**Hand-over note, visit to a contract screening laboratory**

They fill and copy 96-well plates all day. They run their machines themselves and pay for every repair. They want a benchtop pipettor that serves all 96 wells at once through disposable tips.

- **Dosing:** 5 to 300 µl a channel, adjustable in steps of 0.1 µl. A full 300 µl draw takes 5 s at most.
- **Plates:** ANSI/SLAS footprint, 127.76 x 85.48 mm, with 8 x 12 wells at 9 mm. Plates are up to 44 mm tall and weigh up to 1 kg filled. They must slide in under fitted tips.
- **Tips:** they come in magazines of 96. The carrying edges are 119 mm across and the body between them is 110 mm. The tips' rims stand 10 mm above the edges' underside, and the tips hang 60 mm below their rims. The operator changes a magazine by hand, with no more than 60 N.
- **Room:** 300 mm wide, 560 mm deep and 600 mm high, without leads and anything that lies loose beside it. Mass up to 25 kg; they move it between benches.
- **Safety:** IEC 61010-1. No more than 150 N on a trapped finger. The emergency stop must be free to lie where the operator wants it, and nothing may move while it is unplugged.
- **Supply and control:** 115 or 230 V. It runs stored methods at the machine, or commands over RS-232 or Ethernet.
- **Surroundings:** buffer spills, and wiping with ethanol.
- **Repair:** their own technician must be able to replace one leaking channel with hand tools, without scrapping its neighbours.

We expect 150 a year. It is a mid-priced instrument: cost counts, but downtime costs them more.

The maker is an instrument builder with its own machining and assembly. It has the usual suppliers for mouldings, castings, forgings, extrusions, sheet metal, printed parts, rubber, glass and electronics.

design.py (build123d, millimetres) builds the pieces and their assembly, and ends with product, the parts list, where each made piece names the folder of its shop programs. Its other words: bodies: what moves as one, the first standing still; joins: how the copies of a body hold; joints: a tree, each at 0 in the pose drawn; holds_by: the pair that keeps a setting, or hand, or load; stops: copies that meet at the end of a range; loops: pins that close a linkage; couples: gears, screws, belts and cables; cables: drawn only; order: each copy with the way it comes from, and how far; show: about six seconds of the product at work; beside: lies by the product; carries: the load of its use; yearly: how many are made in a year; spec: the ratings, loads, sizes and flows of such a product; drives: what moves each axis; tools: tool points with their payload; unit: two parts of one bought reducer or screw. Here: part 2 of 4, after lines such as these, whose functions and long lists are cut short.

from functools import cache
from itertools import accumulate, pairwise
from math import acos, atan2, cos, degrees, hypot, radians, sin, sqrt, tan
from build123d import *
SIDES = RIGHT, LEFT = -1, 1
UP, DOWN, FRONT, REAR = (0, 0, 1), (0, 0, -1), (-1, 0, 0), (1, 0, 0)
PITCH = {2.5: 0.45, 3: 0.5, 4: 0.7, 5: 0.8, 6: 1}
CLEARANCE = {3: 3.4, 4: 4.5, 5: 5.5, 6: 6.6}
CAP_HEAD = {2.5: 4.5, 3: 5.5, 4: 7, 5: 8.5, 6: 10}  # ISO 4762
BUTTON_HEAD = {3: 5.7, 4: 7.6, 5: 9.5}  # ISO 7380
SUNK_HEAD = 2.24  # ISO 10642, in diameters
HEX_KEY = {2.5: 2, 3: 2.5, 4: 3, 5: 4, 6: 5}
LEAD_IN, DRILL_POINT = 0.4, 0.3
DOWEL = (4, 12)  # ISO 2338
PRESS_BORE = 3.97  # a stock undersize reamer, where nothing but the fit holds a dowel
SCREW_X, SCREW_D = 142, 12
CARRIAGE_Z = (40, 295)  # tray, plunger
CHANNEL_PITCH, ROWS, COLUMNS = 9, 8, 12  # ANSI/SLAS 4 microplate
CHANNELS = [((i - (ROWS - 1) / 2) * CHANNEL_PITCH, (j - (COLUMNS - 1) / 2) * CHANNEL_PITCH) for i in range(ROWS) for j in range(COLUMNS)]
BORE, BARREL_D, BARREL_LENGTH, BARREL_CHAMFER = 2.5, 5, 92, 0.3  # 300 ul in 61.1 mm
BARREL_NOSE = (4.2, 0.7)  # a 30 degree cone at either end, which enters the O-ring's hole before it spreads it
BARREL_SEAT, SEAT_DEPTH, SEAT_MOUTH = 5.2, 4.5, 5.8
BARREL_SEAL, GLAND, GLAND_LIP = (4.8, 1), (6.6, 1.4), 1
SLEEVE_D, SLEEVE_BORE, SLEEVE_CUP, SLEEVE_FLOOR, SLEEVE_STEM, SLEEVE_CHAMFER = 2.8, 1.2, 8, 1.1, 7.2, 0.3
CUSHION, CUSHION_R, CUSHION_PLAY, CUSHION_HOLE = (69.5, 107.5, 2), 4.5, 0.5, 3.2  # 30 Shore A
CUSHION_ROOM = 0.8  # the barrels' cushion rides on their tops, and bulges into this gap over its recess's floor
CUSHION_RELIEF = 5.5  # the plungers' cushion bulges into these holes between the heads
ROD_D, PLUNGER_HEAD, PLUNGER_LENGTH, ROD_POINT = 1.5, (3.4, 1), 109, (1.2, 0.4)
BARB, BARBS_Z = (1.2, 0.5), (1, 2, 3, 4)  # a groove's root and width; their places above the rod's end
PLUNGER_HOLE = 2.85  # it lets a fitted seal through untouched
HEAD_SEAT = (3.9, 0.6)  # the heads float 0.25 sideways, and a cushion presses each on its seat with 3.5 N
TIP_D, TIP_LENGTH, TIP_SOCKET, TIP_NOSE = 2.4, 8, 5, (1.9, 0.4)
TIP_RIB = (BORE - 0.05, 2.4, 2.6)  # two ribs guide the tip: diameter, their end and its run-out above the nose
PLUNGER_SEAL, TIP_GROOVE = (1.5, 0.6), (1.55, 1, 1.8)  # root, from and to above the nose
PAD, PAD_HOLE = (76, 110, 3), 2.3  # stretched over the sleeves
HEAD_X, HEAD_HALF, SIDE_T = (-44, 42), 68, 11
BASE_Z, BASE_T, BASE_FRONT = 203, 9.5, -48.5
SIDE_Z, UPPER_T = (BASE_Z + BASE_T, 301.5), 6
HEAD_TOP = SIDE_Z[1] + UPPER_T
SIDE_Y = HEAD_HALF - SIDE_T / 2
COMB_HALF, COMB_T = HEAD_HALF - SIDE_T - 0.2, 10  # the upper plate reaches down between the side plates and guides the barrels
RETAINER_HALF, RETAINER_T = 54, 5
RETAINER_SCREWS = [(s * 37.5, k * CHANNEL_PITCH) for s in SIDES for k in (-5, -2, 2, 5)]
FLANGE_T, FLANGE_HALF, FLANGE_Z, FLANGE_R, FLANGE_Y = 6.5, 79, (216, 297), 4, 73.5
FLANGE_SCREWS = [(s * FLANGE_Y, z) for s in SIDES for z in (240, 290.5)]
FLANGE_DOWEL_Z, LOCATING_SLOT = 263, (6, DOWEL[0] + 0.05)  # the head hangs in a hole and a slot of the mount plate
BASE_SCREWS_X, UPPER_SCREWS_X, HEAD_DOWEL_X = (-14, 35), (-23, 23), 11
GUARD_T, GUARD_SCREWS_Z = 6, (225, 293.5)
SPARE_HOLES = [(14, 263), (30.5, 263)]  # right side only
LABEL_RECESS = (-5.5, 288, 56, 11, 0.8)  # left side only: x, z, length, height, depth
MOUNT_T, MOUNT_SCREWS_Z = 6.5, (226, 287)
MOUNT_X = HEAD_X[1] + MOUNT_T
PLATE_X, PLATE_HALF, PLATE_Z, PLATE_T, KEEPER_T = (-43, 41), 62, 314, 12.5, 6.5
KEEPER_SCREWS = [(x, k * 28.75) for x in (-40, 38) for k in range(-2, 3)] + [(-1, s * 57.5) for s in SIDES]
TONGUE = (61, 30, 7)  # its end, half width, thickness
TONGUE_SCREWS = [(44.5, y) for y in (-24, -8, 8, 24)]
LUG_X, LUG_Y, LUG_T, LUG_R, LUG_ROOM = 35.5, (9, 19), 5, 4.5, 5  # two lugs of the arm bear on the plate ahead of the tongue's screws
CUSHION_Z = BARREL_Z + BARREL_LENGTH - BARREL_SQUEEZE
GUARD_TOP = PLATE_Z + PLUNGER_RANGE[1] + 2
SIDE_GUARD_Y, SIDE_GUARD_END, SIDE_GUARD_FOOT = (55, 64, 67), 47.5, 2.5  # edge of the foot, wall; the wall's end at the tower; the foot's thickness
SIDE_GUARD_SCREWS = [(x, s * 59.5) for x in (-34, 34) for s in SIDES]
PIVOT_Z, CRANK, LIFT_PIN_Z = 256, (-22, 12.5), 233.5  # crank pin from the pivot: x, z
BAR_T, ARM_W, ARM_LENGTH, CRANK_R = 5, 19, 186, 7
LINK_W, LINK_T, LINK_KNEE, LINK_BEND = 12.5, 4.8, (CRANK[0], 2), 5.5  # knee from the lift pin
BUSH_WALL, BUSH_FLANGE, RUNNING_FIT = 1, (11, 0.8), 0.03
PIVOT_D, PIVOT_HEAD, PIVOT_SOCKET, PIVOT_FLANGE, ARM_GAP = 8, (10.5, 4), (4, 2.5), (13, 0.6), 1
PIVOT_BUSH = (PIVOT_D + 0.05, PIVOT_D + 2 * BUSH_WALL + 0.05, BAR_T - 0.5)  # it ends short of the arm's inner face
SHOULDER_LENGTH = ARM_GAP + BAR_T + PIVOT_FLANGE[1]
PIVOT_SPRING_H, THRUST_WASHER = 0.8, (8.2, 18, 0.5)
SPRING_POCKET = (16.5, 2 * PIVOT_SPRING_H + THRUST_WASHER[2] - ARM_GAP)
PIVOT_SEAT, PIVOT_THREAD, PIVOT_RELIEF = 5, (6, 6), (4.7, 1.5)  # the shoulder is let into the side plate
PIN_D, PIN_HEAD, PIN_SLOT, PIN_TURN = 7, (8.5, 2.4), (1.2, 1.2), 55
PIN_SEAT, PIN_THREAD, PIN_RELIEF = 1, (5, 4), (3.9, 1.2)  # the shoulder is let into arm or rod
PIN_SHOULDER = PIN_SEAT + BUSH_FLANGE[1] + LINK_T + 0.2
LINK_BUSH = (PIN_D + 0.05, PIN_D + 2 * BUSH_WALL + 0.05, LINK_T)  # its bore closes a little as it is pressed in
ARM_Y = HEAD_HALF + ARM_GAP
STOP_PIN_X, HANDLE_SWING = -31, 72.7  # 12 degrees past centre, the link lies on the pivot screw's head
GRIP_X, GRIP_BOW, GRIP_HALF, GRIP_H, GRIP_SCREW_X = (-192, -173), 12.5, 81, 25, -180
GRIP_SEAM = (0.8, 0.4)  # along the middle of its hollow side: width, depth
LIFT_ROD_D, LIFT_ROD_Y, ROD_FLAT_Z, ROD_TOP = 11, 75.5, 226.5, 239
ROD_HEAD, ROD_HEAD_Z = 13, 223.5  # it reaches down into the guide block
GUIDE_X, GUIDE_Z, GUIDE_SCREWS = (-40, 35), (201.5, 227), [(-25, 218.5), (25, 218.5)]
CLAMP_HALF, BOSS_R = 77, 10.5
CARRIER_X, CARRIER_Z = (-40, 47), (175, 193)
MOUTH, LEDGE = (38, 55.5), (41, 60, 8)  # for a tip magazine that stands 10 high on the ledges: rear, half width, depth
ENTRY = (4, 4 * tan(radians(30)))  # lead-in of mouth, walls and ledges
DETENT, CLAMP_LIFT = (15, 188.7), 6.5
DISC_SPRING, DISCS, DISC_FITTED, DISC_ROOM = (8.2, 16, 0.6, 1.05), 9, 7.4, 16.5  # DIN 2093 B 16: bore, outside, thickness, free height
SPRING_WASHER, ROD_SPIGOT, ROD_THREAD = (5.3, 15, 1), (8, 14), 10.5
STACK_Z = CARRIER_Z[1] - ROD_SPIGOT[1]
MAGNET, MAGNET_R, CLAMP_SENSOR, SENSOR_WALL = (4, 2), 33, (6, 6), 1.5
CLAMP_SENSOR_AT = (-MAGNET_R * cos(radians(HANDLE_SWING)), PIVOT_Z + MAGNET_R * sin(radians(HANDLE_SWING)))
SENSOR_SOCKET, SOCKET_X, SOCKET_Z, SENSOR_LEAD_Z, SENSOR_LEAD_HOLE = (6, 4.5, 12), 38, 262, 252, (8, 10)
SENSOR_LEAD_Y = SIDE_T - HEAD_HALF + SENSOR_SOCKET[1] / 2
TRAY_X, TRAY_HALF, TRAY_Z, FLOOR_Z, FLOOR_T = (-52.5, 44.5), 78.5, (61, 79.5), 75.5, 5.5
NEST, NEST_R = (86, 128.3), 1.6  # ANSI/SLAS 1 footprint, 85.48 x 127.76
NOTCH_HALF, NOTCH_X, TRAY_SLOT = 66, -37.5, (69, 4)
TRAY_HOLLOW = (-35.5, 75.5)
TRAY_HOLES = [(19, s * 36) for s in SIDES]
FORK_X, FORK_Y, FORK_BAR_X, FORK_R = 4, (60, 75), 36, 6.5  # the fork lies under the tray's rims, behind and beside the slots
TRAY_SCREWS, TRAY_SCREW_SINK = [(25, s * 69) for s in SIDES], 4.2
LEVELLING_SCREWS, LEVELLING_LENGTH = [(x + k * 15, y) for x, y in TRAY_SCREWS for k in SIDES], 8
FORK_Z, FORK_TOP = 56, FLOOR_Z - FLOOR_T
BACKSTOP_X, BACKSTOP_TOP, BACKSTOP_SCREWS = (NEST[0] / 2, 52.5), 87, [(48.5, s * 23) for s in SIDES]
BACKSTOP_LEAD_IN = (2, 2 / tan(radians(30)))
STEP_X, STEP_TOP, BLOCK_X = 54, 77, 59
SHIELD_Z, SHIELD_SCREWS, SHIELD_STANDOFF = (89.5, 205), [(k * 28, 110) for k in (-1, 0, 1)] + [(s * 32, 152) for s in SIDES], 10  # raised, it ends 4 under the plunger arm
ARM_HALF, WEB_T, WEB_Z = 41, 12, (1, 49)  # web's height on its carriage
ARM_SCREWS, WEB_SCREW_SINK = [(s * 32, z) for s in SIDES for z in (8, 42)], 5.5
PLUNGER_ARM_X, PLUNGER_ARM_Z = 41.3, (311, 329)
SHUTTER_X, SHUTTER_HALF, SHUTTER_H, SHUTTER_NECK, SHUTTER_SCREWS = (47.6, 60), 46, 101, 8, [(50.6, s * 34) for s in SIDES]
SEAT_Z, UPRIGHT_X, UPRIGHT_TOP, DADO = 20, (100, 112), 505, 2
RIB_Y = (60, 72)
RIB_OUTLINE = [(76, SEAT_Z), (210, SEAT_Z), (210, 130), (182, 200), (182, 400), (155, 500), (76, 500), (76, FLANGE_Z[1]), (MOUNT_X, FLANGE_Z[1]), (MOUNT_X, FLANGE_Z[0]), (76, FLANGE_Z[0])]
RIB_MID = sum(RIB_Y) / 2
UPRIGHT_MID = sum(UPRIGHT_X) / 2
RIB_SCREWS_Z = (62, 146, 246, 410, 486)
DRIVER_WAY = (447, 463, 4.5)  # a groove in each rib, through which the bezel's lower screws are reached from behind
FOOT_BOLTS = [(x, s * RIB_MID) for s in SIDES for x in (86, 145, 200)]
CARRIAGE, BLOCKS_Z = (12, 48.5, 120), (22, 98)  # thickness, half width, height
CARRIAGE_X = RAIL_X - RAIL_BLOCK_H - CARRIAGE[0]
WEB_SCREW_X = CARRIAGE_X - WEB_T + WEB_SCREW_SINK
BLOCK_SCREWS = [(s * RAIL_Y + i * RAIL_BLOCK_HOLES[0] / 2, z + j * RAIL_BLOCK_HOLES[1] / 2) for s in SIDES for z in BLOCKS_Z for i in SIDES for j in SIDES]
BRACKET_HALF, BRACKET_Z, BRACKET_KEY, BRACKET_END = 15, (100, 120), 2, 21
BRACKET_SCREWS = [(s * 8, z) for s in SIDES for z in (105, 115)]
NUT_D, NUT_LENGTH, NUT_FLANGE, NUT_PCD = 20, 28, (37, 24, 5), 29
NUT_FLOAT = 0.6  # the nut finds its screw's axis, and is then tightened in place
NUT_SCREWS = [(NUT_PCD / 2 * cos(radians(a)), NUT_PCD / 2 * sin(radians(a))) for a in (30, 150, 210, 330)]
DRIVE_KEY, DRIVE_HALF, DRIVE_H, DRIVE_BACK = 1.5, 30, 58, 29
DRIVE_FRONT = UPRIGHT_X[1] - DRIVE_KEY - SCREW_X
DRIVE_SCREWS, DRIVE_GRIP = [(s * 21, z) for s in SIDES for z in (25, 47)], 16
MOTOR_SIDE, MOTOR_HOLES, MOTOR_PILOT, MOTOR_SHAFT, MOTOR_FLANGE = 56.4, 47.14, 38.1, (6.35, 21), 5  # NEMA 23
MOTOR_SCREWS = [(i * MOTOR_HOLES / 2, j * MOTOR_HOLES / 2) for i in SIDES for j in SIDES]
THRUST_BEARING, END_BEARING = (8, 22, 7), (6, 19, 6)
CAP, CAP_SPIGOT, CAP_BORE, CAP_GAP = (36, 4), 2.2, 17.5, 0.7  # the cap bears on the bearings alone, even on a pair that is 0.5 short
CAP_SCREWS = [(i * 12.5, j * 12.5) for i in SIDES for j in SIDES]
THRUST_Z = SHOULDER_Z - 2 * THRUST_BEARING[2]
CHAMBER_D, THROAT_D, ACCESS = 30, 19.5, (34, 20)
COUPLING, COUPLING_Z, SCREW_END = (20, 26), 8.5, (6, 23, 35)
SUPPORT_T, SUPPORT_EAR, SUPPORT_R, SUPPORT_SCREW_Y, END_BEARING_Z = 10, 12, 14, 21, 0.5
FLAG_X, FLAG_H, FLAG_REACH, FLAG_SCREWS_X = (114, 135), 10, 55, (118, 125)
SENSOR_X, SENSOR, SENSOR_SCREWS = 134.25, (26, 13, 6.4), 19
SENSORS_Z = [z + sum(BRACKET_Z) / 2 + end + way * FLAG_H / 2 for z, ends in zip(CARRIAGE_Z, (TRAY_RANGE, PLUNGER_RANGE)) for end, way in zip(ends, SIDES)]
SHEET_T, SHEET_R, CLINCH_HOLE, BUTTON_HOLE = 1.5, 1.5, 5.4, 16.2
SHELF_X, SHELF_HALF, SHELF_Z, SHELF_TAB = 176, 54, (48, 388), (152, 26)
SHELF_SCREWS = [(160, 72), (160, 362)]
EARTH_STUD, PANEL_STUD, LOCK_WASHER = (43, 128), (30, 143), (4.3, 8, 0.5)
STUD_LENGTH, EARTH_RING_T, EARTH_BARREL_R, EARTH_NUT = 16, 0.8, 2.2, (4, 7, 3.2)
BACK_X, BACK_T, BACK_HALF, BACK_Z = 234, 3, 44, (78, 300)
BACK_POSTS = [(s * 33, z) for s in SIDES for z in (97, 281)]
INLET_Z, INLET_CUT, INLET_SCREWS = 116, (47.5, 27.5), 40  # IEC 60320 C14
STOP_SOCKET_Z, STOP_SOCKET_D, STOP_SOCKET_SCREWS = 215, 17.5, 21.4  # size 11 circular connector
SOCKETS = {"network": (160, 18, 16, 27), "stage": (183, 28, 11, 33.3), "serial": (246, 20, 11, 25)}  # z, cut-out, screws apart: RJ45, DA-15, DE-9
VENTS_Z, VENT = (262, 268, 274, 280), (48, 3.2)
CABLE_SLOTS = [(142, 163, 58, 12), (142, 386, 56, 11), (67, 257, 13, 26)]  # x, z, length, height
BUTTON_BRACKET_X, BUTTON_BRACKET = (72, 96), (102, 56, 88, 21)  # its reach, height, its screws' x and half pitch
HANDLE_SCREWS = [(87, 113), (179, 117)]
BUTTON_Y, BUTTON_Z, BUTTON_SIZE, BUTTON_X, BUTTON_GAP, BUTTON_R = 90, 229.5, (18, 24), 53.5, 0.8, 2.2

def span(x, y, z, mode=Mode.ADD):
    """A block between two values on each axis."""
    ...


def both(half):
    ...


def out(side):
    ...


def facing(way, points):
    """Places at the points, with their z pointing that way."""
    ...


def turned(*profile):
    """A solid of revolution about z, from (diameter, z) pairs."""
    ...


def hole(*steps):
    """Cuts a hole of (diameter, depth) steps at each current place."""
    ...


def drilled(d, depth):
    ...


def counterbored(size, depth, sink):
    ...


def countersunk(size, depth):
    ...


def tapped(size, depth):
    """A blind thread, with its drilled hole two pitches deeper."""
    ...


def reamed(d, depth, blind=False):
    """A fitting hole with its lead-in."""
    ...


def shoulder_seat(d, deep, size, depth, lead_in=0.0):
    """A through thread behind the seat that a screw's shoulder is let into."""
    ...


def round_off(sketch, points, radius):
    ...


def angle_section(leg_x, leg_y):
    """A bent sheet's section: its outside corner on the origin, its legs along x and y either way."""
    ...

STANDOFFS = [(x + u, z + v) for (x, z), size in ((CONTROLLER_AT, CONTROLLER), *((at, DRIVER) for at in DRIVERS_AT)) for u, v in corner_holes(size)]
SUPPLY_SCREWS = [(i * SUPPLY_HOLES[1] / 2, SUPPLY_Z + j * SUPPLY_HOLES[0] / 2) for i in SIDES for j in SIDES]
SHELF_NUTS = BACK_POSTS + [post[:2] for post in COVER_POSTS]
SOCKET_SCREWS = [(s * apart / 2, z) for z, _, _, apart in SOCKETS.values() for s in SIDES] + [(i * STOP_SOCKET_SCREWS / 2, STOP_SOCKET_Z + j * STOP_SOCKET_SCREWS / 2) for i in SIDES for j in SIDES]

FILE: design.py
def rib(side):
    """A side of the frame, drawn from its inner face; its nose carries the head."""
    t = RIB_Y[1] - RIB_Y[0]
    _, _, screw_x, screw_z = BUTTON_BRACKET
    threads = {3: [(screw_x, BUTTON_Z + k * screw_z) for k in SIDES], 5: HANDLE_SCREWS, CLEARANCE[4]: SHELF_SCREWS, CLEARANCE[6]: [(UPRIGHT_MID, z) for z in RIB_SCREWS_Z]}
    if side == RIGHT:
        threads[3] += STANDOFFS + [(SENSOR_X + k * SENSOR_SCREWS / 2, z) for z in SENSORS_Z for k in SIDES]
    with BuildPart() as plate:
        with BuildSketch(Plane.XZ) as outline:
            Polygon(*RIB_OUTLINE, align=None)
            round_off(outline, RIB_OUTLINE[2:7], 10)
            round_off(outline, (RIB_OUTLINE[7], RIB_OUTLINE[10]), 6)
            for x, z, length, height in CABLE_SLOTS if side == RIGHT else CABLE_SLOTS[-1:]:
                with Locations((x, z)):
                    RectangleRounded(length, height, 5, mode=Mode.SUBTRACT)
        extrude(amount=-side * t)
        span((UPRIGHT_X[0] - 0.04, UPRIGHT_X[1] + 0.04), (0, side * DADO), (0, UPRIGHT_TOP), Mode.SUBTRACT)
        span((MOUNT_X, BACK_X), (side * (t - DRIVER_WAY[2]), side * t), DRIVER_WAY[:2], Mode.SUBTRACT)
        for d, points in threads.items():
            with Locations(facing(out(side), [(x, side * t, z) for x, z in points])):
                drilled(d, t)
        with Locations(facing(DOWN, [(x, side * t / 2, SEAT_Z) for x, y in FOOT_BOLTS if y > 0])):
            tapped(6, 16)
        with Locations(facing(FRONT, [(MOUNT_X, side * t / 2, z) for z in MOUNT_SCREWS_Z])):
            tapped(5, 11)
    return plate.part


def make_right_rib():
    return rib(RIGHT)


def make_left_rib():
    return rib(LEFT)


def make_carriage():
    t, half, high = CARRIAGE
    with BuildPart() as carriage:
        with BuildSketch(Plane.YZ):
            with Locations((0, high / 2)):
                RectangleRounded(2 * half, high, 3)
        extrude(amount=t)
        span((t - BRACKET_KEY, t), both(BRACKET_HALF + 0.05), (0, high), Mode.SUBTRACT)
        with Locations(facing(FRONT, [(0, y, z) for y, z in BLOCK_SCREWS])):
            counterbored(3, t, 5.5)
        with Locations(facing(FRONT, [(0, y, z) for y, z in BRACKET_SCREWS])):
            counterbored(4, t, 4.5)
        with Locations(facing(FRONT, [(0, y, z) for y, z in ARM_SCREWS])):
            drilled(5, t)
        with Locations(facing(FRONT, [(0, y, z - CARRIAGE_Z[0]) for y, z in SHIELD_SCREWS])):
            drilled(3, t)
    return carriage.part


def make_nut_bracket():
    """About the screw's axis; it reaches forward through the upright's window to the carriage."""
    front, t = CARRIAGE_X + CARRIAGE[0] - BRACKET_KEY - SCREW_X, BRACKET_Z[1] - BRACKET_Z[0]
    with BuildPart() as bracket:
        span((front, BRACKET_END), both(BRACKET_HALF), (0, t))
        fillet(bracket.edges().filter_by(Axis.Z).group_by(Axis.X)[-1], 6)
        chamfer(bracket.edges().filter_by(Axis.Z).group_by(Axis.X)[0], 0.5)
        with Locations((0, 0, t)):
            reamed(NUT_D + NUT_FLOAT, t)
        with Locations([(x, y, t) for x, y in NUT_SCREWS]):
            tapped(4, 8.5)
        with Locations(facing(FRONT, [(front, y, z - BRACKET_Z[0]) for y, z in BRACKET_SCREWS])):
            tapped(4, 12)
        with Locations(facing(out(RIGHT), [(x - SCREW_X, -BRACKET_HALF, t / 2) for x in FLAG_SCREWS_X])):
            tapped(3, 7.5)
    return bracket.part


def make_drive_block():
    """The motor hangs under it, the coupling turns in it, and the screw's thrust bearings sit in its top."""
    with BuildPart() as block:
        span((DRIVE_FRONT, DRIVE_BACK), both(DRIVE_HALF), (0, DRIVE_H))
        chamfer(block.edges().filter_by(Axis.Z), 0.8)
        with Locations((0, 0, DRIVE_H)):
            reamed(THRUST_BEARING[1], DRIVE_H - THRUST_Z)
            drilled(THROAT_D, DRIVE_H)
        with Locations(facing(DOWN, [(0, 0, 0)])):
            reamed(MOTOR_PILOT + 0.1, 2.5)
            drilled(CHAMBER_D, THRUST_Z - 3)
        with Locations([(x, y, DRIVE_H) for x, y in CAP_SCREWS]):
            tapped(3, 7)
        with Locations(facing(DOWN, [(x, y, 0) for x, y in MOTOR_SCREWS])):
            tapped(5, 12.5)
        with Locations(facing(REAR, [(DRIVE_BACK, y, z) for y, z in DRIVE_SCREWS])):
            counterbored(5, DRIVE_BACK - DRIVE_FRONT, DRIVE_BACK - DRIVE_FRONT - DRIVE_GRIP)
        with BuildSketch(Plane.YZ):  # the way in to the coupling's screws
            with Locations((0, COUPLING_Z + COUPLING[1] / 2)):
                SlotOverall(*ACCESS, rotation=90)
        extrude(amount=DRIVE_BACK, mode=Mode.SUBTRACT)
    return block.part


def make_bearing_cap():
    with BuildPart() as cap:
        with BuildSketch():
            RectangleRounded(CAP[0], CAP[0], 5)
        extrude(amount=CAP[1])
        Cylinder(THRUST_BEARING[1] / 2 - 0.05, CAP_SPIGOT, align=(Align.CENTER, Align.CENTER, Align.MAX))
        with Locations((0, 0, CAP[1])):
            drilled(CAP_BORE, CAP[1] + CAP_SPIGOT)
        with Locations([(x, y, CAP[1]) for x, y in CAP_SCREWS]):
            drilled(CLEARANCE[3], CAP[1])
    return cap.part


def make_end_support():
    ear = DRIVE_FRONT + SUPPORT_EAR
    with BuildPart() as support:
        with BuildSketch() as plan:
            Polygon((DRIVE_FRONT, 0), (DRIVE_FRONT, DRIVE_HALF), (ear, DRIVE_HALF), (ear, SUPPORT_R - 1), (0, SUPPORT_R - 1), (0, 0), align=None)
            round_off(plan, [(ear, SUPPORT_R - 1)], 3.5)
            chamfer(plan.vertices().group_by(Axis.Y)[-1], 0.8)
            mirror(about=Plane.XZ)
            Circle(SUPPORT_R - 1)
        extrude(amount=SUPPORT_T)
        with Locations(facing(DOWN, [(0, 0, 0)])):
            reamed(END_BEARING[1], SUPPORT_T)
        with Locations(facing(REAR, [(ear, s * SUPPORT_SCREW_Y, SUPPORT_T / 2) for s in SIDES])):
            drilled(CLEARANCE[4], SUPPORT_EAR)
    return support.part


def make_flag():
    """Breaks the beam of the home and limit switches. Its outside corner lies on the origin."""
    with BuildPart() as flag:
        extrude(angle_section(FLAG_X[0] - FLAG_X[1], BRACKET_HALF - FLAG_REACH), amount=FLAG_H / 2, both=True)
        with Locations(facing(out(LEFT), [(x - FLAG_X[1], 0, 0) for x in FLAG_SCREWS_X])):
            drilled(CLEARANCE[3], SHEET_T)
    return flag.part


# ================================================================ tray
def web_holes(z0, front):
    """Their screws all seat on one plane."""
    with Locations(facing(FRONT, [(front, y, z0 + z) for y, z in ARM_SCREWS])):
        counterbored(5, CARRIAGE_X - front, WEB_SCREW_X - front)


def make_tray_bracket():
    z0, low, top = CARRIAGE_Z[0] - TRAY_Z[0], FORK_Z - TRAY_Z[0], FORK_TOP - TRAY_Z[0]
    (inner, outer), back = FORK_Y, TRAY_X[1]
    with BuildPart() as bracket:
        with BuildSketch() as fork:
            Polygon((FORK_X, inner), (FORK_X, outer), (back, outer), (back, ARM_HALF), (CARRIAGE_X, ARM_HALF), (CARRIAGE_X, 0), (FORK_BAR_X, 0), (FORK_BAR_X, inner), align=None)
            round_off(fork, [(FORK_BAR_X, inner), (back, ARM_HALF)], FORK_R)
            round_off(fork, [(FORK_X, inner), (FORK_X, outer)], 3)
            mirror(about=Plane.XZ)
        extrude(amount=top, dir=UP)
        span((back + FORK_R, CARRIAGE_X), both(ARM_HALF), (low, 0))
        span((STEP_X, CARRIAGE_X), both(ARM_HALF), (top, STEP_TOP - TRAY_Z[0]))
        span((BLOCK_X, CARRIAGE_X), both(ARM_HALF), (top, z0 + WEB_Z[1]))
        span((CARRIAGE_X - WEB_T, CARRIAGE_X), both(ARM_HALF), (z0 + WEB_Z[0], low))
        web_holes(z0, BLOCK_X)
        with Locations([(x, y, top) for x, y in BACKSTOP_SCREWS]):
            drilled(3, top)
        with Locations(facing(DOWN, [(x, y, 0) for x, y in TRAY_SCREWS])):
            counterbored(4, top, TRAY_SCREW_SINK)
        with Locations([(x, y, top) for x, y in LEVELLING_SCREWS]):
            drilled(4, top)
    return bracket.part


def make_splash_shield():
    """Rides on the tray's carriage, in the tower's lower slot."""
    with BuildPart() as shield:
        with BuildSketch():
            with Locations((0, sum(SHIELD_Z) / 2)):
                RectangleRounded(2 * ARM_HALF, SHIELD_Z[1] - SHIELD_Z[0], 1.5)
            with Locations(SHIELD_SCREWS):
                Circle(CLEARANCE[3] / 2, mode=Mode.SUBTRACT)
        extrude(amount=SHEET_T)
    return shield.part


def nest_outline(grow=0.0):
    with BuildSketch() as nest:
        with Locations((10, 0)):
            RectangleRounded(NEST[0] + 20 + 2 * grow, NEST[1] + 2 * grow, NEST_R + grow)
    return nest.sketch


def make_tray():
    high, floor = TRAY_Z[1] - TRAY_Z[0], FLOOR_Z - TRAY_Z[0]
    with BuildPart() as tray:
        with BuildSketch() as plan:
            with BuildLine():
                ThreePointArc((TRAY_X[0], -NOTCH_HALF), (NOTCH_X, 0), (TRAY_X[0], NOTCH_HALF))
                Polyline((TRAY_X[0], NOTCH_HALF), (TRAY_X[0], TRAY_HALF), (TRAY_X[1], TRAY_HALF), (TRAY_X[1], -TRAY_HALF), (TRAY_X[0], -TRAY_HALF), (TRAY_X[0], -NOTCH_HALF))
            make_face()
            round_off(plan, [(x, s * TRAY_HALF) for x in TRAY_X for s in SIDES], 1.5)
            with Locations((BACKSTOP_X[0] + 10, 0)):  # room for the backstop
                RectangleRounded(20, 2 * ARM_HALF + 10, 4.5, mode=Mode.SUBTRACT)
        extrude(amount=high)
        extrude(Plane.XY.offset(floor) * nest_outline(), amount=high, mode=Mode.SUBTRACT)
        loft([Plane.XY.offset(high - 1) * nest_outline(), Plane.XY.offset(high) * nest_outline(1)], mode=Mode.SUBTRACT)
        with BuildSketch():
            with Locations((TRAY_HOLLOW[0] + 50, 0)):
                RectangleRounded(100, 2 * TRAY_HOLLOW[1], FORK_R)
        extrude(amount=floor - FLOOR_T, mode=Mode.SUBTRACT)
        with BuildSketch():  # the tips reach a wash trough through these
            with GridLocations(1, CHANNEL_PITCH, 1, COLUMNS):
                SlotOverall(*TRAY_SLOT)
        extrude(amount=floor, mode=Mode.SUBTRACT)
        with Locations([(x, y, floor) for x, y in TRAY_HOLES]):
            countersunk(3, FLOOR_T)
        with Locations(facing(DOWN, [(x, y, floor - FLOOR_T) for x, y in TRAY_SCREWS])):
            tapped(4, 6.3)
    return tray.part


def make_backstop():
    (front, back), high, (wide, deep) = BACKSTOP_X, BACKSTOP_TOP - FORK_TOP, BACKSTOP_LEAD_IN
    with BuildPart() as stop:
        with BuildSketch(Plane.XZ):
            Polygon((front, 0), (back, 0), (back, high), (front + wide, high), (front, high - deep), align=None)
        extrude(amount=ARM_HALF, both=True)
        with Locations([(x, y, high) for x, y in BACKSTOP_SCREWS]):
            counterbored(3, high, 3.5)
    return stop.part


# ================================================================ head
def make_plunger_arm():
    z0, top = CARRIAGE_Z[1] - PLUNGER_ARM_Z[0], PLUNGER_ARM_Z[1] - PLUNGER_ARM_Z[0]
    lap = PLATE_Z + TONGUE[2] - PLUNGER_ARM_Z[0]
    with BuildPart() as arm:
        span((PLUNGER_ARM_X, CARRIAGE_X), both(ARM_HALF), (0, top))
        span((CARRIAGE_X - WEB_T, CARRIAGE_X), both(ARM_HALF), (z0 + WEB_Z[0], z0 + WEB_Z[1]))
        with BuildSketch():
            with Locations((CARRIAGE_X - WEB_T - 20, 0)):
                RectangleRounded(40, 2 * TONGUE[1] + 0.4, 5.5)
        extrude(amount=lap, mode=Mode.SUBTRACT)
        with BuildSketch(Plane.XY.offset(lap)) as lugs:
            roots, tips = [(PLUNGER_ARM_X, y) for y in LUG_Y], [(LUG_X, y) for y in LUG_Y]
            Polygon((PLUNGER_ARM_X, 0), roots[0], *tips, roots[1], (PLUNGER_ARM_X, TONGUE[1]), (TONGUE[0], TONGUE[1]), (TONGUE[0], 0), align=None)
            round_off(lugs, roots, LUG_R)
            mirror(about=Plane.XZ)
        extrude(amount=LUG_T, dir=UP)
        web_holes(z0, CARRIAGE_X - WEB_T)
        with Locations([(x, y, top) for x, y in TONGUE_SCREWS]):
            drilled(CLEARANCE[3], top - lap)
        with Locations([(x, y, top) for x, y in SHUTTER_SCREWS]):
            tapped(3, 7.5)
    return arm.part


def make_shutter():
    """Rides on the plunger arm and closes the tower's upper slot."""
    with BuildPart() as shutter:
        with BuildSketch(Plane.XZ):
            add(angle_section(SHUTTER_X[0] - SHUTTER_X[1], SHUTTER_H))
        extrude(amount=ARM_HALF, both=True)
        span((-SHEET_T, 0), both(SHUTTER_HALF), (SHUTTER_NECK, SHUTTER_H))
        with Locations([(x - SHUTTER_X[1], y, SHEET_T) for x, y in SHUTTER_SCREWS]):
            drilled(CLEARANCE[3], SHEET_T)
    return shutter.part


def make_mount_plate():
    low, high = FLANGE_Z[0] - BASE_Z, FLANGE_Z[1] - BASE_Z
    with BuildPart() as plate:
        with BuildSketch(Plane.YZ) as outline:
            Polygon((0, 0), (HEAD_HALF - 4, 0), (HEAD_HALF - 4, low), (FLANGE_HALF, low), (FLANGE_HALF, high), (HEAD_HALF - 4, high), (HEAD_HALF - 4, HEAD_TOP - BASE_Z), (0, HEAD_TOP - BASE_Z), align=None)
            round_off(outline, [(HEAD_HALF - 4, low), (HEAD_HALF - 4, high)], 4.5)
            round_off(outline, [(FLANGE_HALF, high)], FLANGE_R)
            mirror(about=Plane.YZ)
            with Locations((LEFT * FLANGE_Y, FLANGE_DOWEL_Z - BASE_Z)):
                SlotOverall(*LOCATING_SLOT, mode=Mode.SUBTRACT)
            with Locations((SENSOR_LEAD_Y, SENSOR_LEAD_Z - BASE_Z)):  # its edges are broken on both faces
                RectangleRounded(*SENSOR_LEAD_HOLE, 3.5, mode=Mode.SUBTRACT)
        extrude(amount=MOUNT_T)
        with Locations(facing(FRONT, [(0, s * RIB_MID, z - BASE_Z) for s in SIDES for z in MOUNT_SCREWS_Z])):
            countersunk(5, MOUNT_T)
        with Locations(facing(FRONT, [(0, RIGHT * FLANGE_Y, FLANGE_DOWEL_Z - BASE_Z)])):
            reamed(LOCATING_SLOT[1], MOUNT_T)
        with Locations(facing(FRONT, [(0, y, z - BASE_Z) for y, z in FLANGE_SCREWS])):
            drilled(4, MOUNT_T)
    return plate.part


def side_plate(side):
    """Drawn from its outer face and lower edge."""
    z0, high = SIDE_Z[0], SIDE_Z[1] - SIDE_Z[0]
    mid = -side * SIDE_T / 2
    on_face = lambda points: Locations(facing(out(side), [(x, 0, z - z0) for x, z in points]))
    with BuildPart() as plate:
        span(HEAD_X, (0, -side * SIDE_T), (0, high))
        span((HEAD_X[1] - FLANGE_T, HEAD_X[1]), (0, side * (FLANGE_HALF - HEAD_HALF)), (FLANGE_Z[0] - z0, FLANGE_Z[1] - z0))
        fillet(plate.edges().filter_by(Axis.X).sort_by_distance((HEAD_X[1], side * (FLANGE_HALF - HEAD_HALF), FLANGE_Z[1] - z0))[0], FLANGE_R)
        with on_face([(0, PIVOT_Z)]):
            drilled(*SPRING_POCKET)
            with Locations((0, 0, -SPRING_POCKET[1])):
                shoulder_seat(PIVOT_D, PIVOT_SEAT - SPRING_POCKET[1], PIVOT_THREAD[0], SIDE_T - SPRING_POCKET[1], LEAD_IN)
        with on_face(GUIDE_SCREWS):
            drilled(4, SIDE_T)
        with on_face([(STOP_PIN_X, PIVOT_Z - ARM_W / 2 - DOWEL[0] / 2)]):
            reamed(PRESS_BORE, DOWEL[1] / 2, blind=True)
        if side == RIGHT:
            with on_face(SPARE_HOLES):
                drilled(3, SIDE_T)
            with Locations(facing(out(LEFT), [(CLAMP_SENSOR_AT[0], SIDE_T, CLAMP_SENSOR_AT[1] - z0)])):
                drilled(CLAMP_SENSOR[0] + 0.1, SIDE_T - SENSOR_WALL)
        else:
            x, z, length, height, depth = LABEL_RECESS
            with BuildSketch(Plane.XZ):
                with Locations((x, z - z0)):
                    RectangleRounded(length, height, 3.5)
            extrude(amount=depth, mode=Mode.SUBTRACT)
        for way, z, screws in ((DOWN, 0, BASE_SCREWS_X), (UP, high, UPPER_SCREWS_X)):
            with Locations(facing(way, [(x, mid, z) for x in screws])):
                tapped(4, 7.5)
            with Locations(facing(way, [(HEAD_DOWEL_X, mid, z)])):
                reamed(DOWEL[0], 7, blind=True)
        with Locations(facing(FRONT, [(HEAD_X[0], mid, z - z0) for z in GUARD_SCREWS_Z])):
            tapped(3, 8.5)
        with Locations(facing(REAR, [(HEAD_X[1], y - side * HEAD_HALF, z - z0) for y, z in FLANGE_SCREWS if y * side > 0])):
            drilled(CLEARANCE[4], FLANGE_T)
        with Locations(facing(REAR, [(HEAD_X[1], side * (FLANGE_Y - HEAD_HALF), FLANGE_DOWEL_Z - z0)])):
            reamed(PRESS_BORE, FLANGE_T)
    return plate.part


def make_right_side_plate():
    return side_plate(RIGHT)


def make_left_side_plate():
    return side_plate(LEFT)


def make_base_plate():
    with BuildPart() as plate:
        span((BASE_FRONT, HEAD_X[1]), both(HEAD_HALF), (0, BASE_T))
        fillet(plate.edges().filter_by(Axis.Z).group_by(Axis.X)[0], 3)
        with Locations([(x, y, BASE_T) for x, y in CHANNELS]):
            hole((SLEEVE_CUP + 0.2, 0), (SLEEVE_CUP + 0.2, SEAT_DEPTH), (SLEEVE_D + 0.1, SEAT_DEPTH), (SLEEVE_D + 0.1, BASE_T))
        with Locations(facing(DOWN, [(x, s * SIDE_Y, 0) for x in BASE_SCREWS_X for s in SIDES])):
            counterbored(4, BASE_T, 4)
        with Locations([(HEAD_DOWEL_X, s * SIDE_Y, BASE_T) for s in SIDES]):
            reamed(DOWEL[0], BASE_T)
    return plate.part


def cushion_outline(grow=0.0):
    with BuildSketch() as outline:
        RectangleRounded(CUSHION[0] + grow, CUSHION[1] + grow, CUSHION_R)
    return outline.sketch


def make_upper_plate():
    """The barrels are dropped through it one by one, and the retainer is screwed down on their cushion."""
    seat, floor = UPPER_T - RETAINER_T, CUSHION_Z - CUSHION_ROOM - SIDE_Z[1]
    with BuildPart() as plate:
        span(HEAD_X, both(HEAD_HALF), (0, UPPER_T))
        span(HEAD_X, both(COMB_HALF), (-COMB_T, 0))
        span(HEAD_X, both(RETAINER_HALF), (seat, UPPER_T), Mode.SUBTRACT)
        extrude(Plane.XY.offset(floor) * cushion_outline(CUSHION_PLAY), amount=seat - floor, mode=Mode.SUBTRACT)
        with Locations([(x, y, floor) for x, y in CHANNELS]):
            hole((SEAT_MOUTH, 0), (BARREL_SEAT, (SEAT_MOUTH - BARREL_SEAT) / 2), (BARREL_SEAT, floor + COMB_T))
        with Locations([(x, y, seat) for x, y in RETAINER_SCREWS]):
            tapped(3, 7.8)
        with Locations([(x, y, UPPER_T) for x, y in SIDE_GUARD_SCREWS]):
            drilled(3, UPPER_T)
        with Locations([(x, s * SIDE_Y, UPPER_T) for x in UPPER_SCREWS_X for s in SIDES]):
            countersunk(4, UPPER_T)
        with Locations(facing(DOWN, [(HEAD_DOWEL_X, s * SIDE_Y, 0) for s in SIDES])):
            reamed(DOWEL[0], UPPER_T)
    return plate.part


def make_barrel_cushion():
    with BuildPart() as cushion:
        with BuildSketch():
            add(cushion_outline())
            with Locations(CHANNELS):
                Circle(CUSHION_HOLE / 2, mode=Mode.SUBTRACT)
        extrude(amount=CUSHION[2])
    return cushion.part


def make_barrel_retainer():
    """Its funnels lead each plunger's tip into the glass."""
    with BuildPart() as retainer:
        span(HEAD_X, both(RETAINER_HALF - 0.1), (0, RETAINER_T))
        with Locations([(x, y, RETAINER_T) for x, y in CHANNELS]):
            hole((SEAT_MOUTH, 0), (PLUNGER_HOLE, (SEAT_MOUTH - PLUNGER_HOLE) / 2), (PLUNGER_HOLE, RETAINER_T))
        with Locations([(x, y, RETAINER_T) for x, y in RETAINER_SCREWS]):
            countersunk(3, RETAINER_T)
    return retainer.part


def make_guard():
    with BuildPart() as guard:
        span((-GUARD_T, 0), both(HEAD_HALF), (0, HEAD_TOP - SIDE_Z[0]))
        span((-GUARD_T, -1), both(SIDE_GUARD_Y[2]), (0, GUARD_TOP - SIDE_Z[0]))  # it stands back from the plunger plate
        with Locations(facing(FRONT, [(-GUARD_T, s * SIDE_Y, z - SIDE_Z[0]) for s in SIDES for z in GUARD_SCREWS_Z])):
            counterbored(3, GUARD_T, 3)
    return guard.part


def side_guard(side):
    """Stands on the upper plate, with its foot under the plunger plate."""
    edge, inner, outer = (side * y for y in SIDE_GUARD_Y)
    with BuildPart() as guard:
        span((HEAD_X[0], SIDE_GUARD_END), (inner, outer), (0, GUARD_TOP - HEAD_TOP))
        span(HEAD_X, (edge, outer), (0, SIDE_GUARD_FOOT))
        with Locations([(x, y, SIDE_GUARD_FOOT) for x, y in SIDE_GUARD_SCREWS if y * side > 0]):
            countersunk(3, SIDE_GUARD_FOOT)
    return guard.part


def make_right_side_guard():
    return side_guard(RIGHT)


def make_left_side_guard():
    return side_guard(LEFT)


def make_plunger_plate():
    with BuildPart() as plate:
        with BuildSketch() as plan:
            Polygon((PLATE_X[0], 0), (PLATE_X[0], PLATE_HALF), (PLATE_X[1], PLATE_HALF), (PLATE_X[1], TONGUE[1]), TONGUE[:2], (TONGUE[0], 0), align=None)
            round_off(plan, [TONGUE[:2]], 6)
            with Locations((PLATE_X[1], TONGUE[1] + 3.5)):  # relief at the tongue's root
                Circle(3.5, mode=Mode.SUBTRACT)
            mirror(about=Plane.XZ)
        extrude(amount=PLATE_T)
        span((PLATE_X[1], TONGUE[0]), both(PLATE_HALF), (TONGUE[2], PLATE_T), Mode.SUBTRACT)
        with BuildSketch(Plane.XY.offset(TONGUE[2])):  # seats of the arm's lugs
            with Locations([(LUG_X - 0.5 + 10, s * sum(LUG_Y) / 2) for s in SIDES]):
                RectangleRounded(20, LUG_Y[1] - LUG_Y[0] + 2 * LUG_ROOM, LUG_R)
        extrude(amount=PLATE_T, mode=Mode.SUBTRACT)
        with Locations([(x, y, PLATE_T) for x, y in CHANNELS]):
            hole((HEAD_SEAT[0], 0), HEAD_SEAT, (PLUNGER_HOLE, HEAD_SEAT[1]), (PLUNGER_HOLE, PLATE_T))
        with Locations([(x, y, PLATE_T) for x, y in KEEPER_SCREWS]):
            tapped(3, 6.5)
        with Locations([(x, y, TONGUE[2]) for x, y in TONGUE_SCREWS]):
            drilled(3, TONGUE[2])
    return plate.part


def make_keeper():
    with BuildPart() as keeper:
        span(PLATE_X, both(PLATE_HALF), (0, KEEPER_T))
        extrude(cushion_outline(CUSHION_PLAY), amount=CUSHION[2], mode=Mode.SUBTRACT)
        with Locations([(x, y, KEEPER_T) for x, y in KEEPER_SCREWS]):
            drilled(CLEARANCE[3], KEEPER_T)
    return keeper.part

def make_plunger_cushion():
    with BuildPart() as cushion:
        with BuildSketch():
            add(cushion_outline())
            with GridLocations(CHANNEL_PITCH, CHANNEL_PITCH, ROWS - 1, COLUMNS - 1):
                Circle(CUSHION_RELIEF / 2, mode=Mode.SUBTRACT)
        extrude(amount=CUSHION[2])
    return cushion.part


def barb_grooves(end_z, mode):
    root, wide = BARB
    with Locations([(0, 0, end_z + z) for z in BARBS_Z]):
        add(ring(root, ROD_D, wide), mode=mode)


def make_plunger():
    """The tip holds in four rolled grooves."""
    with BuildPart() as plunger:
        add(turned((0, PLUNGER_HEAD[1]), PLUNGER_HEAD, (PLUNGER_HEAD[0], 0), (ROD_D, 0), (ROD_D, ROD_POINT[1] - PLUNGER_LENGTH), (ROD_POINT[0], -PLUNGER_LENGTH), (0, -PLUNGER_LENGTH)))
        barb_grooves(-PLUNGER_LENGTH, Mode.SUBTRACT)
    return plunger.part


def tip_blank(skirt):
    """Its ribs and the seal's groove lie ahead of the socket, so that swaging leaves them true."""
    (root, low, high), (crest, end, run_out), floor = TIP_GROOVE, TIP_RIB, TIP_LENGTH - TIP_SOCKET
    with BuildPart() as tip:
        add(turned((0, 0), (TIP_NOSE[0], 0), (crest, TIP_NOSE[1]), (crest, low), (root, low), (root, high), (crest, high), (crest, end), (TIP_D, run_out), (TIP_D, floor), (skirt, floor + BARBS_Z[0]),
                   (skirt, TIP_LENGTH), (0, TIP_LENGTH)))
        with Locations((0, 0, TIP_LENGTH)):
            hole((ROD_D, 0), (ROD_D, TIP_SOCKET - (ROD_D - ROD_POINT[0]) * DRILL_POINT), (0, TIP_SOCKET + DRILL_POINT * ROD_POINT[0]))
    return tip.part


def make_plunger_tip():
    """As swaged on to its rod."""
    with BuildPart() as tip:
        add(tip_blank(TIP_D))
        barb_grooves(TIP_LENGTH - TIP_SOCKET, Mode.ADD)
    return tip.part


def make_outlet_sleeve():
    """A cup for the barrel's foot and its seal, on a stem that passes through base plate and pad."""
    c, (groove, wide) = SLEEVE_CHAMFER, GLAND
    with BuildPart() as sleeve:
        add(turned((0, SEAT_DEPTH), (SLEEVE_CUP, SEAT_DEPTH), (SLEEVE_CUP, c), (SLEEVE_CUP - 2 * c, 0), (SLEEVE_D, 0), (SLEEVE_D, c - SLEEVE_STEM), (SLEEVE_D - 2 * c, -SLEEVE_STEM), (0, -SLEEVE_STEM)))
        with Locations((0, 0, SEAT_DEPTH)):
            hole((BARREL_SEAT + 2 * c, 0), (BARREL_SEAT, c), (BARREL_SEAT, GLAND_LIP), (groove, GLAND_LIP), (groove, GLAND_LIP + wide), (BARREL_SEAT, GLAND_LIP + wide), (BARREL_SEAT, SEAT_DEPTH - SLEEVE_FLOOR))
            drilled(SLEEVE_BORE, SEAT_DEPTH + SLEEVE_STEM)
    return sleeve.part


def make_pad():
    """30 Shore A. The rims of the 96 tips seal against it with 7 N each, which squeezes it by 0.7 mm."""
    with BuildPart() as pad:
        with BuildSketch():
            RectangleRounded(*PAD[:2], 3)
            with Locations(CHANNELS):
                Circle(PAD_HOLE / 2, mode=Mode.SUBTRACT)
        extrude(amount=PAD[2])
    return pad.part


# ================================================================ tip clamp
def handle_arm(side):
    """About its pivot; the crank is the hump beside it. The right one's outer face looks up, the left one's down."""
    outer, way = (BAR_T, UP) if side == RIGHT else (0, DOWN)
    with BuildPart() as arm:
        with BuildSketch() as outline:
            with BuildLine():
                hub, hump = CenterArc((0, 0), ARM_W / 2, 0, 360, mode=Mode.PRIVATE), CenterArc(CRANK, CRANK_R, 0, 360, mode=Mode.PRIVATE)
                a = atan2(CRANK[1], CRANK[0]) - acos((ARM_W / 2 - CRANK_R) / hypot(*CRANK))
                on_hub, on_hump = Vector(cos(a), sin(a)) * hub.radius, Vector(CRANK) + Vector(cos(a), sin(a)) * hump.radius
                neck = (CRANK[0] - CRANK_R, ARM_W / 2)
                ThreePointArc((0, -ARM_W / 2), (ARM_W / 2, 0), on_hub)
                Line(on_hub, on_hump)
                RadiusArc(on_hump, (neck[0], CRANK[1]), -CRANK_R)
                Polyline((neck[0], CRANK[1]), neck, (-ARM_LENGTH, ARM_W / 2), (-ARM_LENGTH, -ARM_W / 2), (0, -ARM_W / 2))
            make_face()
            round_off(outline, [neck, (-ARM_LENGTH, ARM_W / 2), (-ARM_LENGTH, -ARM_W / 2)], 2)
        extrude(amount=BAR_T)
        with Locations(facing(way, [(0, 0, outer)])):
            reamed(PIVOT_D + 2 * BUSH_WALL, BAR_T)
        with Locations(facing(way, [(*CRANK, outer)])):
            shoulder_seat(PIN_D, PIN_SEAT, PIN_THREAD[0], BAR_T)
        if side == RIGHT:
            d, deep = (size + 0.1 for size in MAGNET)
            with Locations(facing(DOWN, [(-MAGNET_R, 0, 0)])):
                hole((d, 0), (d, deep), (0, deep + DRILL_POINT * d))
        with Locations(facing((0, -1, 0), [(GRIP_SCREW_X, -ARM_W / 2, BAR_T / 2)])):
            tapped(3, 6)
    return arm.part


def make_right_handle_arm():
    return handle_arm(RIGHT)


def make_left_handle_arm():
    return handle_arm(LEFT)


def shoulder_screw(head, d, shoulder, threaded, relief):
    """The shoulder's end lies on z = 0, and the thread below it."""
    (across, high), (size, length), (neck, wide) = head, threaded, relief
    top, d, c = shoulder + high, d - RUNNING_FIT, PITCH[size] * 0.6
    return turned((0, top), (across - 1, top), (across, top - 0.5), (across, shoulder), (d, shoulder), (d, 0.2), (d - 0.4, 0), (neck, 0), (neck, -wide), (size, -wide), (size, c - length), (size - 2 * c, -length), (0, -length))


def make_pivot_screw():
    """Fitted with thread lock."""
    shoulder, (flats, deep) = PIVOT_SEAT + SHOULDER_LENGTH, PIVOT_SOCKET
    top = shoulder + PIVOT_HEAD[1]
    with BuildPart() as pivot:
        add(shoulder_screw(PIVOT_HEAD, PIVOT_D, shoulder, PIVOT_THREAD, PIVOT_RELIEF))
        with Locations((0, 0, top)):
            hole((flats + 0.1, 0), (flats + 0.1, deep + 1), (0, deep + 1 + DRILL_POINT * (flats + 0.1)))
        with BuildSketch(Plane.XY.offset(top)):
            RegularPolygon(flats / 2, 6, major_radius=False)
        extrude(amount=-deep, mode=Mode.SUBTRACT)
    return pivot.part


def make_link_pin():
    (across, high), (wide, deep) = PIN_HEAD, PIN_SLOT
    with BuildPart() as pin:
        add(shoulder_screw(PIN_HEAD, PIN_D, PIN_SHOULDER, PIN_THREAD, PIN_RELIEF))
        span(both(across), both(wide / 2), (PIN_SHOULDER + high - deep, PIN_SHOULDER + high), Mode.SUBTRACT)
    return pin.part


def make_link():
    """About its lower pin. Its knee lets the crank go past centre, until its leg lies on the pivot screw's head."""
    top = (CRANK[0], PIVOT_Z + CRANK[1] - LIFT_PIN_Z)
    with BuildPart() as link:
        with BuildSketch():
            with BuildLine() as middle:
                FilletPolyline((0, 0), LINK_KNEE, top, radius=LINK_BEND + LINK_W / 2)
            add(Face(middle.wire().offset_2d(LINK_W / 2)))
        extrude(amount=LINK_T)
        with Locations((0, 0, LINK_T), (*top, LINK_T)):
            reamed(PIN_D + 2 * BUSH_WALL, LINK_T)
    return link.part


def flanged_bush(body, brim):
    (bore, outside, length), (flange, t) = body, brim
    with BuildPart() as bush:
        add(turned((bore, -t), (flange, -t), (flange, 0), (outside, 0), (outside, length - 0.3), (outside - 0.6, length), (bore, length)))
    return bush.part


def make_link_bush():
    """Its flange runs on the arm or the rod."""
    return flanged_bush(LINK_BUSH, BUSH_FLANGE)


def make_pivot_bush():
    """Pressed into the arm from outside; its flange runs under the pivot screw's head."""
    return flanged_bush(PIVOT_BUSH, PIVOT_FLANGE)


def make_thrust_washer():
    bore, outside, t = THRUST_WASHER
    with BuildPart() as washer:
        with BuildSketch():
            Circle(outside / 2)
            Circle(bore / 2, mode=Mode.SUBTRACT)
        extrude(amount=t)
    return washer.part


def make_grip():
    """About the handle's pivot."""
    front, back = GRIP_X
    with BuildPart() as grip:
        with BuildSketch():
            with BuildLine():
                ThreePointArc((front, -GRIP_HALF), (front - GRIP_BOW, 0), (front, GRIP_HALF))
                ThreePointArc((back, -GRIP_HALF), (back - GRIP_BOW, 0), (back, GRIP_HALF))
                for s in SIDES:
                    Line((front, s * GRIP_HALF), (back, s * GRIP_HALF))
            make_face()
        extrude(amount=GRIP_H / 2, both=True)
        fillet(grip.edges(), 2.5)
        with BuildSketch():
            with BuildLine():
                ThreePointArc((back - GRIP_SEAM[1], -GRIP_HALF), (back - GRIP_SEAM[1] - GRIP_BOW, 0), (back - GRIP_SEAM[1], GRIP_HALF))
                Line((back - GRIP_SEAM[1], GRIP_HALF), (back - GRIP_SEAM[1], -GRIP_HALF))
            make_face()
            Rectangle(-2 * front, 2 * ARM_Y, mode=Mode.INTERSECT)
        extrude(amount=GRIP_SEAM[0] / 2, both=True, mode=Mode.SUBTRACT)
        for s in SIDES:
            span((-ARM_LENGTH, back), (s * (ARM_Y - 0.2), s * (ARM_Y + BAR_T + 0.2)), (-ARM_W / 2, ARM_W / 2 + 0.3), Mode.SUBTRACT)
        with Locations(facing(DOWN, [(GRIP_SCREW_X, s * (ARM_Y + BAR_T / 2), -GRIP_H / 2) for s in SIDES])):
            countersunk(3, (GRIP_H - ARM_W) / 2)
    return grip.part


def clamp_cheek(x, inner_y):
    """The plan of a guide block, or of one side of the carrier: a bar with a boss for the lift rod."""
    with BuildSketch() as plan:
        with Locations((sum(x) / 2, (inner_y + CLAMP_HALF) / 2)):
            Rectangle(x[1] - x[0], CLAMP_HALF - inner_y)
        with Locations((0, LIFT_ROD_Y)):
            Circle(BOSS_R)
        with Locations((0, inner_y - 10)):
            Rectangle(40, 20, mode=Mode.SUBTRACT)
        round_off(plan, [(s * BOSS_R, CLAMP_HALF) for s in SIDES], 4.5)
    return plan.sketch


def guide_block(side):
    """Drawn about its rod."""
    high = GUIDE_Z[1] - GUIDE_Z[0]
    with BuildPart() as guide:
        with BuildSketch() as plan:
            add(Pos(0, -LIFT_ROD_Y) * clamp_cheek(GUIDE_X, HEAD_HALF))
            round_off(plan, [(GUIDE_X[0], CLAMP_HALF - LIFT_ROD_Y)], 6)
            if side == RIGHT:
                mirror(about=Plane.XZ, mode=Mode.REPLACE)
        extrude(amount=high, dir=UP)
        room = GUIDE_Z[1] - ROD_HEAD_Z + 0.5  # for the rod's head
        with Locations((0, 0, high)):
            drilled(ROD_HEAD + 0.4, room)
        with Locations((0, 0, high - room)):
            reamed(LIFT_ROD_D, high - room)
        with Locations(facing(out(side), [(x, side * (CLAMP_HALF - LIFT_ROD_Y), z - GUIDE_Z[0]) for x, z in GUIDE_SCREWS])):
            counterbored(4, CLAMP_HALF - HEAD_HALF, 4.2)
    return guide.part


def make_right_guide_block():
    return guide_block(RIGHT)


def make_left_guide_block():
    return guide_block(LEFT)


def make_lift_rod():
    """Its shoulder lies on z = 0. The link turns it until the flat, which faces +y, lies true."""
    neck, top, d, (spigot, deep) = ROD_HEAD_Z - CARRIER_Z[1], ROD_TOP - CARRIER_Z[1], LIFT_ROD_D - 0.05, ROD_SPIGOT
    flat = ARM_Y + BAR_T - LIFT_ROD_Y
    with BuildPart() as rod:
        add(turned((0, -deep), (spigot - 1, -deep), (spigot, 0.5 - deep), (spigot, 0), (d - 0.6, 0), (d, 0.3), (d, neck), (ROD_HEAD, neck), (ROD_HEAD, top - 0.5), (ROD_HEAD - 1, top), (0, top)))
        span(both(d), (flat, d), (ROD_FLAT_Z - CARRIER_Z[1], top), Mode.SUBTRACT)
        with Locations(facing(out(LEFT), [(0, flat, LIFT_PIN_Z - CARRIER_Z[1])])):
            shoulder_seat(PIN_D, PIN_SEAT, PIN_THREAD[0], d)
        with Locations(facing(DOWN, [(0, 0, -deep)])):
            tapped(5, ROD_THREAD)
    return rod.part


def carrier_frame():
    """The carrier, before the lead-in of its ledges is cut."""
    high, front, (long, wide) = CARRIER_Z[1] - CARRIER_Z[0], CARRIER_X[0], ENTRY
    with BuildPart() as frame:
        with BuildSketch() as plan:
            add(clamp_cheek(CARRIER_X, 0))
            round_off(plan, [(x, CLAMP_HALF) for x in CARRIER_X], 5)
            Polygon((front, MOUTH[1]), (front + long, MOUTH[1]), (front, MOUTH[1] + wide), align=None, mode=Mode.SUBTRACT)
            mirror(about=Plane.XZ)
            with Locations((MOUTH[0] - 50, 0)):
                RectangleRounded(100, 2 * MOUTH[1], 4.5, mode=Mode.SUBTRACT)
        extrude(amount=high)
        with BuildSketch(Plane.XY.offset(high)):
            with Locations((LEDGE[0] - 50, 0)):
                RectangleRounded(100, 2 * LEDGE[1], 4.5)
        extrude(amount=-LEDGE[2], mode=Mode.SUBTRACT)
        with Locations([(0, s * LIFT_ROD_Y, high) for s in SIDES]):  # the spigots float, so that the guides alone set the rods apart
            drilled(ROD_SPIGOT[0] + 0.2, high)
        with Locations(facing(DOWN, [(0, s * LIFT_ROD_Y, 0) for s in SIDES])):
            drilled(DISC_ROOM, STACK_Z + DISC_FITTED - CARRIER_Z[0])
        with Locations(facing(out(RIGHT), [(DETENT[0], -LEDGE[1] - 20, DETENT[1] - CARRIER_Z[0])])):
            drilled(6, 20)
    return frame.part


def make_carrier():
    """The tip magazine slides in from the front, on to its ledges."""
    high, (long, wide) = CARRIER_Z[1] - CARRIER_Z[0], ENTRY
    with BuildPart() as carrier:
        add(carrier_frame())
        for x, grow in ((CARRIER_X[0], wide), (CARRIER_X[0] + long, 0)):
            with BuildSketch(Plane.YZ.offset(x)):
                with Locations((0, high)):
                    RectangleRounded(2 * (LEDGE[1] + grow), 2 * (LEDGE[2] + grow), 0.5 + grow)
        loft(mode=Mode.SUBTRACT)
    return carrier.part


# ================================================================ sheet metal for the electrics
def make_supply_shelf():
    """Spans the ribs behind the drives. Its rear face lies on x = 0."""
    with BuildPart() as shelf:
        span((-SHEET_T, 0), both(SHELF_HALF), SHELF_Z)
        for s in SIDES:
            for _, z in SHELF_SCREWS:
                with BuildSketch(Plane.XY.offset(z)):
                    with Locations((0, s * RIB_Y[0])):
                        add(angle_section(SHELF_TAB[0] - SHELF_X, -s * 10))
                extrude(amount=SHELF_TAB[1] / 2, both=True)
            with Locations(facing(out(s), [(x - SHELF_X, s * RIB_Y[0], z) for x, z in SHELF_SCREWS])):
                drilled(CLINCH_HOLE, SHEET_T)
        for d, points in ((CLINCH_HOLE, SHELF_NUTS), (CLEARANCE[3], SUPPLY_SCREWS), (4, [EARTH_STUD])):
            with Locations(facing(REAR, [(0, y, z) for y, z in points])):
                drilled(d, SHEET_T)
    return shelf.part


def make_connector_panel():
    """Drawn as seen from behind, with its outer face on z = 0."""
    with BuildPart() as panel:
        with BuildSketch():
            with Locations((0, sum(BACK_Z) / 2)):
                RectangleRounded(2 * BACK_HALF, BACK_Z[1] - BACK_Z[0], 5)
            for z, width, height in [(INLET_Z, *INLET_CUT)] + [socket[:3] for socket in SOCKETS.values()]:
                with Locations((0, z)):
                    RectangleRounded(width, height, 2, mode=Mode.SUBTRACT)
            with Locations([(0, z) for z in VENTS_Z]):
                SlotOverall(*VENT, mode=Mode.SUBTRACT)
            for d, points in ((STOP_SOCKET_D, [(0, STOP_SOCKET_Z)]), (CLEARANCE[4], BACK_POSTS), (4, [PANEL_STUD]), (3, SOCKET_SCREWS + [(0, INLET_Z + k * INLET_SCREWS / 2) for k in SIDES])):
                with Locations(points):
                    Circle(d / 2, mode=Mode.SUBTRACT)
        extrude(amount=-BACK_T)
    return panel.part


def make_button_bracket():
    """Its outside corner lies on the origin; it stands on the left rib as drawn, and upside down on the right one."""
    reach, high, screw_x, screw_z = BUTTON_BRACKET
    with BuildPart() as bracket:
        extrude(angle_section(BUTTON_BRACKET_X[1] - BUTTON_BRACKET_X[0], reach - RIB_Y[1]), amount=high / 2, both=True)
        with Locations(facing(FRONT, [(0, BUTTON_Y - RIB_Y[1], 0)])):
            drilled(BUTTON_HOLE, SHEET_T)
        with Locations(facing(out(RIGHT), [(screw_x - BUTTON_BRACKET_X[0], 0, k * screw_z) for k in SIDES])):
            drilled(CLEARANCE[3], SHEET_T)
    return bracket.part


# ================================================================ bought parts
LOW, HIGH = (Align.CENTER, Align.CENTER, Align.MIN), (Align.CENTER, Align.CENTER, Align.MAX)


def screw(head, size, length, key, deep):
    """A head's profile from its top down, on a shank along -z."""
    top = head[0][1]
    with BuildPart() as part:
        add(turned((0, top), *head, (size, head[-1][1]), (size, 0.12 * size - length), (0.76 * size, -length), (0, -length)))
        with BuildSketch(Plane.XY.offset(top)):
            RegularPolygon(key / 2, 6, major_radius=False)
        extrude(amount=-deep, mode=Mode.SUBTRACT)
    return part.part


@cache
def cap_screw(size, length):
    d = CAP_HEAD[size]
    return screw([(0.9 * d, size), (d, 0.9 * size), (d, 0)], size, length, HEX_KEY[size], 0.55 * size)


@cache
def button_screw(size, length):
    d, high = BUTTON_HEAD[size], 0.55 * size
    return screw([(0.5 * d, high), (0.75 * d, 0.72 * high), (0.91 * d, 0.4 * high), (d, 0.15 * high), (d, 0)], size, length, 0.6 * size, 0.35 * size)


@cache
def sunk_screw(size, length):
    return screw([(SUNK_HEAD * size, 0), (size, -(SUNK_HEAD - 1) * size / 2)], size, length, 0.6 * size, 0.4 * size)


def make_levelling_screw():
    return screw([(4, 0)], 4, LEVELLING_LENGTH, 2, 2.3)


def make_tapping_screw():
    with BuildPart() as part:
        add(turned((0, 1.8), (2.8, 1.8), (4.2, 1), (4.2, 0), (2.2, 0), (2.2, -4.7), (0.4, -6.5), (0, -6.5)))
        with Locations((0, 0, 1.8)):
            Box(2.2, 0.5, 1.8, mode=Mode.SUBTRACT)
            Box(0.5, 2.2, 1.8, mode=Mode.SUBTRACT)
    return part.part


def make_barrel():
    c = BARREL_CHAMFER
    foot = [(BORE, c), (BORE + 2 * c, 0), (BARREL_NOSE[0], 0), (BARREL_D, BARREL_NOSE[1])]
    return turned(*foot, *((d, BARREL_LENGTH - z) for d, z in reversed(foot)))


def disc_spring(high):
    """As fitted, with its outer edge on z = 0."""
    bore, outside, t, _ = DISC_SPRING
    return turned((outside, 0), (outside, t), (bore, high), (bore, high - t))


@cache
def ring(bore, outside, high):
    return turned((bore, 0), (outside, 0), (outside, high), (bore, high))


def make_dowel():
    d, length = DOWEL
    return turned((0, 0), (d - 0.8, 0), (d, 0.4), (d, length - 0.4), (d - 0.8, length), (0, length))


def rubber_pad(d, high):
    return turned((0, 0), (d, 0), (0.84 * d, -high), (0, -high))


def hexagon_nut(size, flats, high):
    with BuildPart() as nut:
        with BuildSketch():
            RegularPolygon(flats / 2, 6, major_radius=False)
        extrude(amount=high)
        add(turned((size, 0), (flats, 0), (1.2 * flats, 0.2 * high), (1.2 * flats, 0.8 * high), (flats, high), (size, high)), mode=Mode.INTERSECT)
    return nut.part


@cache
def standoff(size, flats, length):
    with BuildPart() as post:
        with BuildSketch():
            RegularPolygon(flats / 2, 6, major_radius=False)
        extrude(amount=length)
        Cylinder(size / 2, 6, align=HIGH)
        with Locations((0, 0, length)):
            drilled(size, min(length - 1, 10))
    return post.part


def make_clinch_nut():
    return turned((4, -0.9), (5.4, -0.9), (5.4, 0), (7.9, 0), (7.9, 2), (4, 2))


def make_earth_stud():
    return turned((0, 0), (4, 0), (4, STUD_LENGTH - 0.5), (3.1, STUD_LENGTH), (0, STUD_LENGTH))


def make_ring_terminal():
    with BuildPart() as terminal:
        add(ring(4.3, 8, EARTH_RING_T))
        span((3, 8), both(2), (0, EARTH_RING_T))
        with Locations(Location((12, 0, EARTH_BARREL_R), (0, 90, 0))):
            Cylinder(EARTH_BARREL_R, 9)
    return terminal.part
